Hello,

We sell garden seating and need a coffee table to go with it. It will be low and rectangular, will stay on the patio all year in sun, rain and frost, and will carry drinks, trays and books. We expect to sell 10,000 a year.

It goes between a sofa and two chairs, so please keep it within 1,250 x 720 mm. Two 450 x 350 mm trays should fit side by side with room left for cups. Our seats are about 420 mm high; the top should be between 350 and 470 mm. A glass has to stand safely anywhere on it, so no step above 1.5 mm and no gap above 7 mm, but rain must not lie on it. We want no fastener heads on the top or the outer sides, and no yearly oiling.

It should hold 40 kg spread over the top with no more than 3 mm of sag, and a hand leaning anywhere with 250 N. A sideways push of 80 N should move it 6 mm at most, and a foot that snags at 80 N must not damage it. Paving can be out by 8 mm; the owner should be able to correct that without tools.

It ships in one carton, 1,100 x 800 x 200 mm inside. One person should put it together within 45 minutes, using only the 4 mm hexagon key that we already pack with the chairs, and be able to carry it: 12 kg at most.

We aim to pay 80 euros ex works. Your shop builds welded metal garden furniture; we will fund small tools, but nothing the size of a table top, and there is no time for hand fitting before packing.

Regards,
Purchasing, garden range

## Design

**1. What the brief comes down to**

The carton is 200 mm deep and the table at least 350 mm high, so it must come apart. The cases that size it are:
- 40 kg (about 400 N) spread over the top;
- 250 N from a hand on one spot;
- 80 N along or across the table, at the top or at one foot.

I choose 1,100 x 635 x 413 mm. Two trays take 900 mm of the length, and the top ends just below the seats.

**2. Aluminium, to stay under 12 kg**

Steel would be cheaper per kilogram. But the frame tube and slats below, in steel with only 1 mm walls, come to about 16 kg before anything joins them. Timber slats would need oiling. Extruded 6063-T6 with a polyester powder coat needs no oil and keeps the table as drawn to about 10.3 kg.

**3. Two end frames, two rails and one top**

Four loose legs would pack smallest, but every leg would then need a bolted joint that is stiff both ways. Instead, two legs and a top bar are mitred and welded into an inverted U. This takes the crosswise push in welds, and it packs 80 mm thick. In the frame, bolts then hold only the lengthwise joints.

Legs and rails share one tube, 80 x 20 x 1.5 mm, and the top bars only add a crown to it. The price aim decides this: one extrusion die for legs and rails and a second for the top bars, where cast corners or a special rail section would need more tools.

**4. A top that lets rain through and stays flat**

A plain 3 mm sheet for the opening weighs 0.938 x 0.593 x 3 x 2.7 = 4.5 kg and holds puddles. Seven hollow slats, 80 x 12 mm with 1.3 mm walls, weigh about 4.1 kg and let the rain through 5.5 mm gaps.

Flat, level faces would have no fall at all, and water could stand on them. So the upper faces of slats and top bars are crowned by 0.8 mm: 0.8 in 40 is a mean fall of 1 in 50 to each edge. More would use up the 1.5 mm allowed for a step, since a slat's crown stands 0.8 mm above the top bar's edge. A glass 60 mm across can rock by about 0.5 mm at its rim. The top bar's crown is solid, so that its bore and mitre still match the legs. The crowned slat needs an extrusion die of its own too.

They are welded from below to a frame of 25 x 25 x 2 mm tube: two stringers, two end bearers and a middle bearer, 385 mm apart.
- Hand on a slat's end, which overhangs the end bearer: leverage raises the 250 N to about 320 N at the bearer. 320 x 568 / 4 = 45,400 N mm; over a section modulus of 1,308 mm³ that is 35 MPa. Metal softened by welding is good for about 65 MPa.
- Spread load: the middle bearer takes about half, 200 N, and sags 0.4 mm. The rails add about 0.1 mm.

**5. A corner joint with nothing to see outside**

Bolts through the rail's outer wall would show. Bolts along the rail would need access holes through the leg's end face, which also shows. So the joint goes inside the rail.

A U-shaped steel bracket, 76 mm high and 16 mm wide, is bolted to the leg's narrow face. The open rail slides over it with 1 mm of play in height and width, so no fitting is needed. One bolt enters from the inner side into a lug welded to the bracket, and one from below into the lower flange.

When a foot snags, the rail's end pivots on one edge, 40 mm from the lug. If the lug carried it all, the pull would be 80 x 412 / 40 = 820 N. On the hole's edge that is 820 / (6 x 1.5) = 91 MPa, which the unwelded rail can take, as it yields at about 170 MPa. A shallower rail would shorten this lever and raise the pull.

The rail's 7 mm holes lie 0.4 mm further from its end than the threads lie from the leg. Once coated, their edges bear on the bolts, which hold the rail home by more than friction.

Bracket and lug are S235, 4 mm thick, which gives four turns of M6 thread. One bracket serves all corners; the edge that carries the lug makes the hand. This again saves a tool.

**6. Threads in thin tube**

A 1.5 mm wall holds only one and a half turns of M6. Stainless rivet nuts with small countersunk heads go into the legs and rails instead. They sit flush, so the bracket lies flat on the leg and the top passes the rails.

**7. Bringing the top flush without fitting**

A ledge would fix the top's height by the sum of all weld errors. Six tabs hang below the stringers instead, with 8 mm holes for M6 bolts. The holes are drilled after welding, from the slats' faces, and float about 0.9 mm once coated.

The top is 593 mm wide in a 595 mm opening. Tightening bends each 2 mm tab across the 1 mm gap, for good. The tabs are thin so that they give before the rail's wall does.

**8. Feet for uneven paving**

Each nylon foot cap has a notch that holds a bought M6 glide, 30 mm across. Its rim stands 5 mm out on both sides for the fingers. It travels 12 mm with 8 mm of thread still engaged; the first 1.5 mm only reaches the floor.

**9. Water**

Slats are open at the ends, legs drain through the caps, rails have 5 mm drains just past the brackets, and the bearers have 4 mm holes that also vent the welds.

**Making, at 10,000 a year**

- **Top bars and legs:** extruded, mitre-sawn, TIG welded and dressed, with the crown's ends flush with the legs; legs drilled in a jig; coated as a frame. The open lower ends vent the weld.
- **Rails:** sawn square and drilled from each end. The hole pattern is symmetric, so one rail fits either side.
- **Slats, stringers, bearers:** sawn, welded face down with spacers, the slats clamped to the bearers so that they don't rock on their crowns, all beads out of sight.
- **Tabs:** blanked from 5052 strip, tumbled, welded on last, then drilled.
- **Brackets and lugs:** small press tools, tumbled, welded, tapped, zinc-flake coated. Zinc sits close to aluminium, which protects the rail's bare bore.
- **Foot caps:** injection moulded in UV-stabilised PA6 over a brass insert, with two slides for the barbs.
- **Bought:** 22 bolts M6 x 15 with a 4 mm socket, 22 washers, 14 rivet nuts, 4 inserts, 4 glides.

**Assembly**

At the works: weld, drill and coat; set the rivet nuts; press in the caps; screw the glides home.

By the owner:
1. Bolt two brackets to each end frame and tighten them, since the rails will hide them.
2. Slide both rails on to one frame, then fit the other frame.
3. Fit the eight corner bolts, slack.
4. Lay the top face down on the carton, lower the inverted frame round it and fit six bolts.
5. Tighten everything, turn the table over and level it.

**Check against the brief**

- Footprint: met, 1,100 x 645 mm over the glide rims, within 1,250 x 720.
- Trays: met, 2 x 450 = 900 mm of the 1,100 leaves 200 mm for cups, and 350 mm fits in the 635.
- Height: met, 413 mm, or about 423 mm at a fully raised corner, within 350 to 470.
- Gaps: met, 5.5 mm where 7 is allowed.
- Steps: to be tested. The crowns make 0.8 mm at the slats' ends; the other 0.7 mm depends on the owner tightening the top face down. If the top is left 0.9 mm too high in the tab bolts' float, the step is 1.7 mm and misses the 1.5: the float must be cut below 0.7 mm, which isn't in the model yet.
- Rain: to be tested. Slats and top bars fall 1 in 50 to their edges, and the gaps take the water. The test must show that rain runs off and a glass stands, and must include the rails' 20 mm upper edges, which are flat and can hold drops: they need a crown too, which isn't in the model yet.
- Upkeep: met, nothing needs oil.
- Sun, rain and frost: not shown; coat, steel brackets and nylon caps need weathering, salt-spray and frost tests.
- Heads on top or outer sides: met, none.
- 40 kg: met by calculation, about 0.5 mm of sag, or 1.4 mm if the tab bolts slip through their float, of the 3 mm allowed.
- 250 N hand: met by calculation, 35 of about 65 MPa in the end bearer with the hand at a slat's end, and 250 x 17 / 43 = 100 MPa in a bracket's lower flange, which yields at 235 MPa.
- 80 N push: to be tested. Crosswise bending gives about 1 mm; lengthwise, joint slack governs, and its share of the 6 mm has to be worked out from the bolts' play.
- Snagged foot: to be tested. I estimate less than 140 MPa in the bracket, which yields at 235 MPa.
- Levelling: met, 10.5 mm by hand for the 8 mm asked.
- Carton: met, the pieces stack to about 940 x 685 x 150 mm, inside 1,100 x 800 x 200.
- 45 minutes and one key: the key is met; the time is to be tested.
- Mass: about 10.3 kg with coat as drawn; to be checked again once the table is strengthened for a standing adult.
- 80 euros: not costed. The shared tube, the single bracket and the small tools serve it; the top bar's and the slat's own dies add to it. Parts, welding and coating must be priced before release.
- Small tools, no hand fitting: dies, press tools and mould make nothing over about 80 mm across; the size of the weld jigs, and whether weld scatter stays within the 1 mm play, are to be worked out.

A need still missed, and a weak spot I don't accept: a 100 kg adult standing on a slat's end puts about 139 MPa into the end bearer and 82 MPa into the slat, where softened metal is good for about 65, so both can bend for good and cause a fall. Near a corner, almost the whole load also hangs on one bracket's lower flange, 1,000 x 17 / 43 = 395 MPa where 235 is the yield, and stands on one glide rated for 50 kg.

Before release, the slats, the bearers and all that carries them down to the floor must be made to hold that load, with the table still within 12 kg. To be worked out within the 1.7 kg left: bearers with over twice the section modulus that still clear the tab bolts, stiffer slats, and tabs, brackets, foot caps and glides to match. The model below doesn't have this strengthening yet.

Weak spots, the first three still open:
- A heel can dent a slat; the stiffer slats need a thicker upper wall.
- A glide unscrewed too far comes out; its stud needs an end stop, and more length so that the stop doesn't cut the travel needed for levelling.
- The upper rivet nut in each leg is centred only 9.5 mm from the welded mitre, in softened metal; its hold when a foot snags must be calculated, and the hole moved down if that falls short.
- The glide rims widen the feet by 5 mm a side, still within the 720 mm.

design.py (build123d, millimetres) builds the pieces and their assembly, and ends with product, the parts list, where each made piece names the folder of its shop programs. Its other words: bodies: what moves as one, the first standing still; joins: how the copies of a body hold; joints: a tree, each at 0 in the pose drawn; lifted: off the floor for this move; stops: copies that meet at the end of a range; order: each copy with the way it comes from, and how far; show: about six seconds of the product at work; set: formed after fitting; comes_out: pulls right out; carries: the load of its use; yearly: how many are made in a year; spec: the ratings, loads, sizes and flows of such a product.

FILE: design.py
"""Knock-down outdoor coffee table: two welded end frames, two bolted rails and a slatted top, in aluminium."""
from build123d import *


LENGTH, WIDTH, HEIGHT = 1100, 635, 412

# Legs and rails share one tube; the top bars add a crown to it
TUBE_W, TUBE_T = 80, 20
TUBE_WALL = 1.5
EDGE_R = 1  # outside corners of all extrusions
CROWN = 0.8  # rise of the slats' and top bars' upper faces above HEIGHT, to shed rain
RAIL_L = LENGTH - 2 * TUBE_W
OPENING = WIDTH - 2 * TUBE_T
RAIL_Y, RAIL_Z = (WIDTH - TUBE_T) / 2, HEIGHT - TUBE_W / 2

# Bought fasteners, all ISO metric M6 x 1
THREAD, PITCH = 6, 1
BOLT_L, BOLT_HEAD_D, BOLT_HEAD_H, KEY, SOCKET = 15, 11, 2.5, 4, 2.5
WASHER_D, WASHER_BORE, WASHER_T = 12, 6.4, 1.6  # ISO 7089
NUT_BODY, NUT_HEAD_D = 8.9, 10  # rivet nut with a small countersunk head, set flush
NUT_L, NUT_THREAD_L, NUT_NECK, NUT_COLLAR_D, NUT_COLLAR_H = 10.3, 6.5, 7.2, 12, 1.7  # as set in this wall
COAT_ROOM = 0.2  # on a diameter, for the powder coat
NUT_HOLE, NUT_SINK, SINK_ANGLE = 9 + COAT_ROOM, NUT_HEAD_D + COAT_ROOM, 90  # 9 +0.1 once coated
INSERT_D, INSERT_L = 9, 10  # brass insert, moulded in
CLEAR_HOLE, WIDE_HOLE = 6.6, 7  # ISO 273 medium and coarse

# Top
SLATS, SLAT_W, SLAT_GAP = 7, 80, 5.5
SLAT_T, SLAT_WALL = 12, 1.3
SLAT_PLAY = 1  # at each end
SLAT_L = RAIL_L - 2 * SLAT_PLAY
BEARER_W, BEARER_H, BEARER_WALL = 25, 25, 2  # tube of the frame under the slats
BEARER_PITCH = 385  # also the pitch of tabs and rail nuts
BEARER_Z = HEIGHT - SLAT_T - BEARER_H / 2
STRINGER_L = 2 * BEARER_PITCH + BEARER_W
TOP_PLAY = 1  # a side, for coat and weld scatter; each bolt bends its tab across it; drawn straight
END_BEARER_L = OPENING - 2 * TOP_PLAY
MID_BEARER_L = END_BEARER_L - 2 * BEARER_W
STRINGER_Y = (END_BEARER_L - BEARER_W) / 2
DRAIN_D, DRAIN_Y = 4, 240
TAB_W, TAB_T, TAB_DROP = 20, 2, 22  # thin and long, so that it gives before the rail's wall does
TAB_HOLE = 8  # drilled in the welded top, with float to bring it flush
TAB_Z = BEARER_Z - BEARER_H / 2 - TAB_DROP
TAB_XS = (-BEARER_PITCH, 0, BEARER_PITCH)

# Corner bracket, inside the rail's end: one U for all corners, handed by the edge that its lug is welded to
BRACKET_T, BRACKET_R, BRACKET_REACH = 4, 4, 30
BRACKET_PLAY, BRACKET_LEAD = 1, 2
BRACKET_W = TUBE_T - 2 * TUBE_WALL - BRACKET_PLAY
BRACKET_Y = BRACKET_PLAY / 2  # inward of the rail's axis, so that the lug lies on the inner wall
LUG_W, LUG_L = 16, BRACKET_REACH - BRACKET_LEAD - BRACKET_T
WEB_HOLE_Z, CORNER_BOLT_X = 16, 19  # from the rail's axis and from the leg
DRAW = 0.4  # offset of the rail's holes: once coated, their edges bear on the bolts, which hold the rail's end against the leg
FLANGE_LOW = TUBE_W / 2 - TUBE_WALL
FLANGE_HIGH = FLANGE_LOW - BRACKET_PLAY
LUG_HOLE_X = CORNER_BOLT_X - BRACKET_T
CORNER_X = RAIL_L / 2 - CORNER_BOLT_X
RAIL_HOLE_X = CORNER_X - DRAW
RAIL_DRAIN_D, RAIL_DRAIN_X = 5, RAIL_L / 2 - BRACKET_REACH - 10  # just past each bracket

# Foot
FOOT_H, NOTCH_W = 8, 25
POCKET_D = 32  # round the glide; it opens in both faces as the notch
GROOVE_W, GROOVE_H = 6, 1  # in each sole, so that the floor can't shut its drain
DRAFT = 1  # degrees on the foot cap
PLUG_H, PLUG_PLAY, PLUG_WALL, SOLE_T = 18, 0.4, 1.6, 2.5
RIB_W, RIB_H, RIB_LAND, RIB_LEAD, RIB_GRIP, RIB_PITCH = 1.2, 16, 2.5, 1, 0.1, 16  # centring ribs
BARB_W, BARB_H, BARB_LAND, BARB_ZS = 8, 3, 0.5, (9, 14)
BARB_GRIP = 0.3  # a side, beyond the tube's bore; fitting bends the plug's wall in by so much
BOSS_D, BOSS_H, STUD_HOLE = 15, 13, 6.4
BLOCK_L = (TUBE_W - NOTCH_W) / 2
BLOCK_X = (TUBE_W + NOTCH_W) / 4
GLIDE_D, GLIDE_T, GLIDE_HUB_H = 30, 5, 1.5
GLIDE_HUB_D, STUD_L, STUD_SUNK = 12, 20, 4
GLIDE_TRAVEL = STUD_L - THREAD - 2 * PITCH  # in use, with more than a diameter of thread engaged
LEG_L = HEIGHT - FOOT_H
LEG_X = (LENGTH - TUBE_W) / 2

UP = (Align.CENTER, Align.CENTER, Align.MIN)
DOWN = (Align.CENTER, Align.CENTER, Align.MAX)


def tube(plane, w, h, wall, length):
    """Rectangular tube, centred on the plane."""
    with BuildPart() as stock:
        with BuildSketch(plane):
            RectangleRounded(w, h, EDGE_R)
            Rectangle(w - 2 * wall, h - 2 * wall, mode=Mode.SUBTRACT)
        extrude(amount=length / 2, both=True)
    return stock.part


def crown(plane, w, y, length):
    """A low arch, flat below at height y on the plane, and centred on it."""
    with BuildPart() as arch:
        with BuildSketch(plane):
            with BuildLine():
                ThreePointArc((-w / 2, y), (0, y + CROWN), (w / 2, y))
                Line((w / 2, y), (-w / 2, y))
            make_face()
        extrude(amount=length / 2, both=True)
    return arch.part


def make_top_bar():
    with BuildPart() as bar:
        add(tube(Plane.XZ, TUBE_W, TUBE_T, TUBE_WALL, WIDTH))
        for end in (-1, 1):
            split(bisect_by=Plane((0, end * RAIL_Y, 0), z_dir=(0, -end, 1)))
        add(crown(Plane.XZ, TUBE_W - 2 * EDGE_R, TUBE_T / 2, WIDTH))  # solid, so that the bore still matches the legs
    return bar.part


def make_leg(hand):
    """Stands on z = 0 with its outer face to -y; the holes look to +x for hand 1, to -x for hand -1."""
    with BuildPart() as leg:
        add(tube(Plane.XY.offset(LEG_L / 2), TUBE_W, TUBE_T, TUBE_WALL, LEG_L))
        split(bisect_by=Plane((0, 0, LEG_L - TUBE_T / 2), z_dir=(0, -1, -1)))
        with Locations(Plane((hand * TUBE_W / 2, BRACKET_Y, RAIL_Z - FOOT_H), x_dir=(0, 0, 1), z_dir=(hand, 0, 0))):
            with GridLocations(2 * WEB_HOLE_Z, 0, 2, 1):
                CounterSinkHole(NUT_HOLE / 2, NUT_SINK / 2, TUBE_WALL, SINK_ANGLE)  # rivet nuts
    return leg.part


def make_left_leg():
    return make_leg(1)


def make_right_leg():
    return make_leg(-1)


def make_rail():
    """Lies along x, with its inner wall to +y."""
    with BuildPart() as rail:
        add(tube(Plane.YZ, TUBE_T, TUBE_W, TUBE_WALL, RAIL_L))
        inner = Plane((0, TUBE_T / 2, 0), x_dir=(1, 0, 0), z_dir=(0, 1, 0))
        under = Plane((0, BRACKET_Y, -TUBE_W / 2), x_dir=(1, 0, 0), z_dir=(0, 0, -1))
        with Locations(inner, under), GridLocations(2 * RAIL_HOLE_X, 0, 2, 1):
            Hole(WIDE_HOLE / 2, TUBE_WALL)  # corner bolts
        with Locations(under), GridLocations(2 * RAIL_DRAIN_X, 0, 2, 1):
            Hole(RAIL_DRAIN_D / 2, TUBE_WALL)  # drains
        with Locations(*[Pos(x, 0, TAB_Z - RAIL_Z) * inner.location for x in TAB_XS]):
            CounterSinkHole(NUT_HOLE / 2, NUT_SINK / 2, TUBE_WALL, SINK_ANGLE)  # rivet nuts
    return rail.part


def make_slat():
    with BuildPart() as slat:
        add(tube(Plane.YZ, SLAT_W, SLAT_T, SLAT_WALL, SLAT_L))
        add(crown(Plane.YZ, SLAT_W - 2 * EDGE_R, SLAT_T / 2, SLAT_L))
        add(crown(Plane.YZ, SLAT_W - 2 * SLAT_WALL, SLAT_T / 2 - SLAT_WALL, SLAT_L), mode=Mode.SUBTRACT)  # keeps the wall even
    return slat.part


def frame_member(length, mitred, drained):
    """A tube of the top's frame along x; its long side, if mitred, is to -y."""
    with BuildPart() as member:
        add(tube(Plane.YZ, BEARER_W, BEARER_H, BEARER_WALL, length))
        if mitred:
            for end in (-1, 1):
                split(bisect_by=Plane((end * (length - BEARER_W) / 2, 0, 0), z_dir=(-end, -1, 0)))
        if drained:
            with Locations(Pos(Z=-BEARER_H / 2) * Rot(X=180)), GridLocations(2 * DRAIN_Y, 0, 2, 1):
                Hole(DRAIN_D / 2, BEARER_WALL)  # weld vent and drain
    return member.part


def make_stringer():
    return frame_member(STRINGER_L, mitred=True, drained=False)


def make_end_bearer():
    return frame_member(END_BEARER_L, mitred=True, drained=True)


def make_middle_bearer():
    return frame_member(MID_BEARER_L, mitred=False, drained=True)


def make_tab():
    """Flat on z = 0 about its hole, with the welded edge to +y."""
    with BuildPart() as tab:
        with BuildSketch():
            Circle(TAB_W / 2)
            Rectangle(TAB_W, TAB_DROP, align=(Align.CENTER, Align.MIN))
            Circle(TAB_HOLE / 2, mode=Mode.SUBTRACT)
        extrude(amount=TAB_T)
    return tab.part


def make_bracket():
    """The web's back is x = 0 and the rail's axis z = 0; the lower flange is tapped."""
    t, height = BRACKET_T, FLANGE_LOW + FLANGE_HIGH
    with BuildPart() as bracket:
        with BuildSketch(Plane.XZ) as channel:
            with Locations((0, -FLANGE_LOW)):
                Rectangle(BRACKET_REACH, height, align=Align.MIN)
            fillet(channel.vertices().group_by(Axis.X)[0], BRACKET_R + t)
            with Locations((t, t - FLANGE_LOW)):
                RectangleRounded(2 * BRACKET_REACH, height - 2 * t, BRACKET_R, align=Align.MIN, mode=Mode.SUBTRACT)
        extrude(amount=BRACKET_W / 2, both=True)
        chamfer(bracket.edges().filter_by(Axis.Z).group_by(Axis.X)[-1], BRACKET_LEAD)  # lead-in for the rail
        with Locations(Plane.YZ), GridLocations(0, 2 * WEB_HOLE_Z, 1, 2):
            Hole(CLEAR_HOLE / 2, t)
        with Locations((CORNER_BOLT_X, 0, t - FLANGE_LOW)):
            Hole(THREAD / 2, t)  # tapped M6
    return bracket.part


def make_lug():
    """Flat about z = 0, with the welded edge on x = 0."""
    with BuildPart() as lug:
        with BuildSketch() as outline:
            Rectangle(LUG_L, LUG_W, align=(Align.MIN, Align.CENTER))
            fillet(outline.vertices().group_by(Axis.X)[-1], BRACKET_LEAD)
            with Locations((LUG_HOLE_X, 0)):
                Circle(THREAD / 2, mode=Mode.SUBTRACT)  # tapped M6
        extrude(amount=BRACKET_T / 2, both=True)
    return lug.part


def centring_rib(span):
    """A blade along y whose crest meets the tube: a short upright land, then draft and a lead-in."""
    with BuildPart() as rib:
        Box(RIB_W, span, RIB_LAND, align=UP)
        extrude(rib.faces().sort_by(Axis.Z)[-1], amount=RIB_H - RIB_LAND, taper=DRAFT / 2)
        chamfer(rib.edges().filter_by(Axis.X).group_by(Axis.Z)[-1], RIB_LEAD)
    return rib.part


def make_foot_cap():
    """The leg's end sits on z = 0: two soles below, two barbed plugs and the glide's boss above."""
    bore_w, bore_t = TUBE_W - 2 * TUBE_WALL, TUBE_T - 2 * TUBE_WALL
    plug_l, plug_t = BLOCK_L - 2 * (TUBE_WALL + PLUG_PLAY), bore_t - 2 * PLUG_PLAY
    halves = GridLocations(2 * BLOCK_X, 0, 2, 1)
    with BuildPart() as cap:
        with BuildSketch(), halves:
            RectangleRounded(BLOCK_L, TUBE_T, EDGE_R)
        extrude(amount=-FOOT_H, taper=DRAFT)
        with BuildSketch(), halves:  # plugs
            RectangleRounded(plug_l, plug_t, PLUG_WALL)
        extrude(amount=PLUG_H, taper=DRAFT / 2)
        with BuildSketch():  # deck over the notch
            Rectangle(2 * BLOCK_X, plug_t - PLUG_WALL)
        extrude(amount=SOLE_T, taper=DRAFT)
        with BuildSketch():  # boss and its stiffening web
            Circle(BOSS_D / 2)
            Rectangle(2 * BLOCK_X, SOLE_T)
        extrude(amount=BOSS_H, taper=DRAFT)
        with halves, GridLocations(RIB_PITCH, 0, 2, 1):  # on the plugs' sides
            add(centring_rib(bore_t + RIB_GRIP))
        with GridLocations(bore_w + RIB_GRIP - plug_l / 2, 0, 2, 1):  # on their outer ends
            add(centring_rib(plug_l / 2), rotation=(0, 0, 90))
        with BuildSketch(Plane.YZ.offset(BLOCK_X), Plane.YZ.offset(-BLOCK_X)):  # barbs between the ribs
            tip, root = bore_t / 2 + BARB_GRIP, plug_t / 2 - PLUG_PLAY
            with Locations(*[(0, z) for z in BARB_ZS]):
                Polygon((-tip, 0), (tip, 0), (tip, BARB_LAND), (root, BARB_H), (-root, BARB_H), (-tip, BARB_LAND), align=None)
        extrude(amount=BARB_W / 2, both=True)
        with BuildSketch(Plane.XY.offset(PLUG_H)), halves:  # cored from above
            RectangleRounded(plug_l - 2 * PLUG_WALL, plug_t - 2 * PLUG_WALL, PLUG_WALL / 2)
        extrude(amount=SOLE_T - PLUG_H - FOOT_H, taper=DRAFT / 2, mode=Mode.SUBTRACT)
        fillet(cap.edges(Select.LAST).group_by(Axis.Z)[0], PLUG_WALL / 4)
        with BuildSketch(Plane.XY.offset(SOLE_T - FOOT_H)):  # wall and roof of the glide's pocket
            Circle(POCKET_D / 2 + SOLE_T)
            Rectangle(2 * BLOCK_X, plug_t - PLUG_WALL, mode=Mode.INTERSECT)
        extrude(amount=FOOT_H, taper=DRAFT)
        with BuildSketch(Plane.XY.offset(-FOOT_H)):
            Circle(POCKET_D / 2)
        extrude(amount=FOOT_H, taper=DRAFT, mode=Mode.SUBTRACT)
        with BuildSketch(Plane.XY.offset(-FOOT_H)):
            SlotCenterToCenter(2 * BLOCK_X, GROOVE_W)
        extrude(amount=GROOVE_H, taper=DRAFT, mode=Mode.SUBTRACT)
        with halves:
            Hole(DRAIN_D / 2)
        Cylinder(INSERT_D / 2, INSERT_L, align=UP, mode=Mode.SUBTRACT)
        with BuildSketch(Plane.XY.offset(BOSS_H)):  # room for the stud
            Circle(STUD_HOLE / 2)
        extrude(amount=INSERT_L - BOSS_H, taper=DRAFT, mode=Mode.SUBTRACT)
    return cap.part


def make_insert():
    # Its outside is knurled against turning and pulling out; drawn plain
    with BuildPart() as insert:
        Cylinder(INSERT_D / 2, INSERT_L, align=DOWN)
        Hole(THREAD / 2)
    return insert.part


def make_glide_base():
    with BuildPart() as base:
        with Locations((0, 0, -GLIDE_HUB_H)):
            Cylinder(GLIDE_D / 2, GLIDE_T, align=DOWN)
        fillet(base.edges().filter_by(GeomType.CIRCLE), 0.5)
        Cylinder(GLIDE_HUB_D / 2, GLIDE_HUB_H, align=DOWN)
        Hole(THREAD / 2, STUD_SUNK)
    return base.part


def make_glide_stud():
    with BuildPart() as stud:
        with Locations((0, 0, -STUD_SUNK)):
            Cylinder(THREAD / 2, STUD_L + STUD_SUNK, align=UP)
        chamfer(stud.edges().sort_by(Axis.Z)[-1], 0.6 * PITCH)
    return stud.part


def make_rivet_nut():
    """As set: the head is flush with z = 0, and the neck fills the hole and is folded to a collar behind the tube's wall."""
    # Its body is knurled; drawn plain
    with BuildPart() as nut:
        Cone(NUT_BODY / 2, NUT_HEAD_D / 2, (NUT_HEAD_D - NUT_BODY) / 2, align=DOWN)
        Cylinder(NUT_HOLE / 2, TUBE_WALL, align=DOWN)
        Cylinder(NUT_BODY / 2, NUT_L, align=DOWN)
        with Locations((0, 0, -TUBE_WALL)):
            Cylinder(NUT_COLLAR_D / 2, NUT_COLLAR_H, align=DOWN)
        CounterBoreHole(THREAD / 2, NUT_NECK / 2, NUT_L - NUT_THREAD_L)
    return nut.part


def make_washer():
    with BuildPart() as washer:
        Cylinder(WASHER_D / 2, WASHER_T, align=UP)
        Hole(WASHER_BORE / 2)
    return washer.part


def make_bolt():
    with BuildPart() as bolt:
        Cylinder(BOLT_HEAD_D / 2, BOLT_HEAD_H, align=UP)
        Cylinder(THREAD / 2, BOLT_L, align=DOWN)
        ends = bolt.edges().sort_by(Axis.Z)
        chamfer([ends[0], ends[-1]], 0.6 * PITCH)
        with BuildSketch(Plane.XY.offset(BOLT_HEAD_H)):
            RegularPolygon(KEY / 2, 6, major_radius=False)
        extrude(amount=-SOCKET, mode=Mode.SUBTRACT)
    return bolt.part


def seat(at, out):
    """A place on a face, with its z pointing out of the work."""
    return Plane(at, z_dir=out).location


# The table is the same after half a turn. Corners run front left, front right, back right, back left.
SIDES = [Rot(Z=0), Rot(Z=180)]
CORNERS = [(side, hand) for side in SIDES for hand in (1, -1)]
FEET = [side * Pos(-hand * LEG_X, -RAIL_Y, FOOT_H) for side, hand in CORNERS]
BRACKET_PLACES = [side * Pos(-hand * RAIL_L / 2, BRACKET_Y - RAIL_Y, RAIL_Z) * Rot(Z=90 - 90 * hand) for side, hand in CORNERS]
LUG_PLACES = [place * Pos(BRACKET_T, hand * (BRACKET_W - BRACKET_T) / 2) * Rot(X=90) for place, (_, hand) in zip(BRACKET_PLACES, CORNERS)]
LEG_NUTS = [place * seat((0, 0, z), (1, 0, 0)) for place in BRACKET_PLACES for z in (WEB_HOLE_Z, -WEB_HOLE_Z)]
RAIL_NUTS = [side * seat((x, -OPENING / 2, TAB_Z), (0, 1, 0)) for side in SIDES for x in TAB_XS]
BOLT_SEATS = [
    *[nut * Pos(Z=BRACKET_T) for nut in LEG_NUTS],  # bracket to leg
    *[side * seat((-hand * CORNER_X, -OPENING / 2, RAIL_Z), (0, 1, 0)) for side, hand in CORNERS],  # rail to lug
    *[place * seat((CORNER_BOLT_X, 0, -TUBE_W / 2), (0, 0, -1)) for place in BRACKET_PLACES],  # under the rail
    *[nut * Pos(Z=TOP_PLAY + TAB_T) for nut in RAIL_NUTS],  # top to rail
]

if __name__ == "__main__":
    top_bar, left_leg, right_leg, rail = make_top_bar(), make_left_leg(), make_right_leg(), make_rail()
    slat, stringer, end_bearer, tab = make_slat(), make_stringer(), make_end_bearer(), make_tab()
    bracket, lug = make_bracket(), make_lug()
    cap, insert, glide_base, glide_stud = make_foot_cap(), make_insert(), make_glide_base(), make_glide_stud()
    nut, washer, bolt = make_rivet_nut(), make_washer(), make_bolt()
    assembly = Compound(children=[
        *[side * Pos(-LEG_X, 0, HEIGHT - TUBE_T / 2) * top_bar for side in SIDES],  # Top bar
        *[foot * left_leg for foot in FEET[0::2]],  # Left leg
        *[foot * right_leg for foot in FEET[1::2]],  # Right leg
        *[side * Pos(0, -RAIL_Y, RAIL_Z) * rail for side in SIDES],  # Rail
        *[Pos(0, (i - SLATS // 2) * (SLAT_W + SLAT_GAP), HEIGHT - SLAT_T / 2) * slat for i in range(SLATS)],  # Slat
        *[side * Pos(0, -STRINGER_Y, BEARER_Z) * stringer for side in SIDES],  # Stringer
        *[side * Pos(-BEARER_PITCH, 0, BEARER_Z) * Rot(Z=-90) * end_bearer for side in SIDES],  # End bearer
        Pos(Z=BEARER_Z) * Rot(Z=90) * make_middle_bearer(),  # Middle bearer-1
        *[side * Pos(x, TAB_T - END_BEARER_L / 2, TAB_Z) * Rot(X=90) * tab for side in SIDES for x in TAB_XS],  # Tab
        *[place * bracket for place in BRACKET_PLACES],  # Bracket
        *[place * lug for place in LUG_PLACES],  # Lug
        *[foot * cap for foot in FEET],  # Foot cap
        *[foot * Rot(X=180) * insert for foot in FEET],  # Insert
        *[foot * glide_base for foot in FEET],  # Glide base
        *[foot * glide_stud for foot in FEET],  # Glide stud
        *[place * nut for place in LEG_NUTS + RAIL_NUTS],  # Rivet nut
        *[place * washer for place in BOLT_SEATS],  # Washer
        *[place * Pos(Z=WASHER_T) * bolt for place in BOLT_SEATS],  # Bolt
    ])


def put(copy, way, travel):
    return {"put": [copy], "from": list(way), "travel": travel}


def outward(place):
    return [round(c) for c in place.z_axis.direction]


def nut_steps(numbers):
    return [put(f"Rivet nut-{n}", outward((LEG_NUTS + RAIL_NUTS)[n - 1]), 20) for n in numbers]


def bolt_steps(numbers):
    return [put(f"{part}-{n}", outward(BOLT_SEATS[n - 1]), 20) for n in numbers for part in ("Washer", "Bolt")]


def end_frame(bar, corners):
    """Weld the legs on; after drilling and coating, set the nuts and feet; then bolt the brackets on tight."""
    steps = [{"put": [bar]}] + [put(LEGS[c - 1], BELOW, 30) for c in corners]
    for c in corners:
        steps += nut_steps((2 * c - 1, 2 * c))
        # The cap is moulded round its insert, not pushed over it
        steps += [{"group": f"foot {c}", "steps": [{"put": [f"Insert-{c}"]}, put(f"Foot cap-{c}", ABOVE, 30)]}, put(f"@foot {c}", BELOW, 30),
                  {"put": [f"Glide base-{c}", f"Glide stud-{c}"], "from": BELOW, "travel": 30}]
    for c in corners:
        way = outward(LEG_NUTS[2 * c - 1])
        steps += [{"group": f"corner {c}", "steps": [{"put": [f"Bracket-{c}"]}, put(f"Lug-{c}", way, 30)]},  # welded, then coated
                  put(f"@corner {c}", way, 20), *bolt_steps((2 * c - 1, 2 * c))]
    return steps

ABOVE, BELOW = [0, 0, 1], [0, 0, -1]
LEGS = ["Left leg-1", "Right leg-1", "Left leg-2", "Right leg-2"]
BEARERS = ["End bearer-1", "Middle bearer-1", "End bearer-2"]
POWDER = {"material": "aluminium 6063-T6", "finish": "#dcdddf paint"}  # polyester powder coat
STAINLESS = {"material": "stainless steel 304", "finish": "stainless steel"}
PLATED = {"material": "mild steel S235", "finish": "zinc steel"}  # zinc flake, so that the rail's bare bore doesn't corrode against it
GLIDE = f"levelling glide, fixed base M6 x {STUD_L}, base {GLIDE_D} x {GLIDE_T}, 50 kg"


def thread(male, start, end):
    return {"male": male, "d": THREAD, "pitch": PITCH, "from": start, "to": end}


product = {
    "name": "Outdoor aluminium coffee table",
    "yearly": 10000,

    "pieces": {
        "Top bar": {"folder": "top_bar", **POWDER},
        "Left leg": {"folder": "left_leg", **POWDER},
        "Right leg": {"folder": "right_leg", **POWDER},
        "Rail": {"folder": "rail", **POWDER},
        "Slat": {"folder": "slat", **POWDER},
        "Stringer": {"folder": "stringer", **POWDER},
        "End bearer": {"folder": "end_bearer", **POWDER},
        "Middle bearer": {"folder": "middle_bearer", **POWDER},
        "Tab": {"folder": "tab", **POWDER, "material": "aluminium 5052-H32"},
        "Bracket": {"folder": "bracket", **PLATED},
        "Lug": {"folder": "lug", **PLATED},
        "Foot cap": {"folder": "foot_cap", "material": "PA6", "finish": "grey plastic"},  # UV-stabilised
        "Insert": {"bought": f"knurled brass mould-in insert M6, {INSERT_D} x {INSERT_L}", "material": "brass C360", "finish": "brass", "grams": 3,
                   "threads": [thread(False, [0, 0, 0], [0, 0, -INSERT_L])]},
        "Glide base": {"bought": GLIDE, "material": "PA6", "finish": "grey plastic", "grams": 4},
        "Glide stud": {"bought": GLIDE, **STAINLESS, "grams": 5, "threads": [thread(True, [0, 0, 0], [0, 0, STUD_L])]},
        "Rivet nut": {"bought": "blind rivet nut M6, small countersunk head, sheet 0.5-3, stainless A2", **STAINLESS, "grams": 3.4, "set": True,
                      "threads": [thread(False, [0, 0, NUT_THREAD_L - NUT_L], [0, 0, -NUT_L])]},
        "Washer": {"bought": "ISO7089 M6", **STAINLESS},
        "Bolt": {"bought": f"furniture bolt M6 x {BOLT_L}, low flat head, 4 mm hex socket, stainless A2", **STAINLESS, "grams": 4.5,
                 "threads": [thread(True, [0, 0, 0], [0, 0, -BOLT_L])]},
    },
    "bodies": {"table": ["Top bar-1"], **{f"glide {c}": [f"Glide base-{c}", f"Glide stud-{c}"] for c in range(1, 5)}},
    "joins": [  # TIG welds, dressed flush on the mitres and under the slats; the other beads are left off
        *[[leg, f"Top bar-{bar}", "weld"] for leg, bar in zip(LEGS, (1, 2, 2, 1))],
        *[[bearer, f"Stringer-{s}", "weld"] for bearer in BEARERS for s in (1, 2)],
        *[[f"Slat-{s + 1}", bearer, "weld"] for s in range(SLATS) for bearer in BEARERS],
        ["Slat-1", "Stringer-1", "weld"], [f"Slat-{SLATS}", "Stringer-2", "weld"],
        *[[f"Tab-{n + 1}", f"Stringer-{n // 3 + 1}", "weld"] for n in range(6)],  # last, in a jig; on the inner face, clear of the rail
        *[[f"Lug-{c}", f"Bracket-{c}", "weld"] for c in range(1, 5)],  # a fillet on the inner face, clear of the rail
        *[[f"Rivet nut-{n + 1}", host, "crimp"] for n, host in enumerate([leg for leg in LEGS for _ in range(2)] + 3 * ["Rail-1"] + 3 * ["Rail-2"])],
        *[[f"Foot cap-{c}", leg, "press"] for c, leg in enumerate(LEGS, 1)],  # the barbs hold it; drawn unsprung
        *[[f"Foot cap-{c}", f"Insert-{c}", "overmould"] for c in range(1, 5)],
    ],
    # Only the corner is lifted to turn its glide; the thread runs free by hand and locks itself under load
    "joints": [{"name": f"level {c}", "type": "screw", "on": "table", "moves": f"glide {c}", "at": list(foot.position), "axis": BELOW,
                "pitch": PITCH, "range": [0, 360 * (STUD_L + PITCH) / PITCH], "comes_out": True, "lifted": True} for c, foot in enumerate(FEET, 1)],
    "stops": [{"joint": f"level {c}", "at": 0, "between": [f"Glide base-{c}", f"Foot cap-{c}"]} for c in range(1, 5)],
    "order": [
        *end_frame("Top bar-1", (1, 4)),
        {"group": "front rail", "steps": [{"put": ["Rail-1"]}, *nut_steps(range(9, 12))]}, put("@front rail", (1, 0, 0), 40),
        {"group": "back rail", "steps": [{"put": ["Rail-2"]}, *nut_steps(range(12, 15))]}, put("@back rail", (1, 0, 0), 40),
        {"group": "right frame", "steps": end_frame("Top bar-2", (2, 3))}, put("@right frame", (1, 0, 0), 40),
        *bolt_steps(range(9, 17)),  # left slack until the top is in
        {"group": "top", "steps": [
            {"put": ["Stringer-1"]}, *[put(bearer, (0, 1, 0), 30) for bearer in BEARERS], put("Stringer-2", (0, 1, 0), 30),
            *[put(f"Slat-{s + 1}", ABOVE, 20) for s in range(SLATS)], *[put(f"Tab-{n + 1}", BELOW, 20) for n in range(6)]]},
        put("@top", ABOVE, 70),
        *bolt_steps(range(17, 23)),
    ],
    "show": [{"move": {f"level {c}": turned for c in range(1, 5)}, "seconds": 3} for turned in (360 * GLIDE_TRAVEL / PITCH, 0)],
    "carries": [{"on": [f"Slat-{s + 1}" for s in range(SLATS)], "newtons": 500}],
    "spec": {"size": [LENGTH, WIDTH, HEIGHT + CROWN],
             "loads": [{"on": "Top bar-1", "newtons": 100, "way": [1, 0, 0]}, {"on": "Rail-1", "newtons": 100, "way": [0, 1, 0]},  # pushes
                       {"on": "Left leg-1", "newtons": 100, "way": [1, 0, 0], "at": [-LENGTH / 2, -RAIL_Y, FOOT_H]},  # a foot that snags
                       {"on": f"Slat-{SLATS // 2 + 1}", "newtons": 300, "way": BELOW, "at": [BEARER_PITCH, 0, HEIGHT + CROWN]}]},  # a leaning hand
}
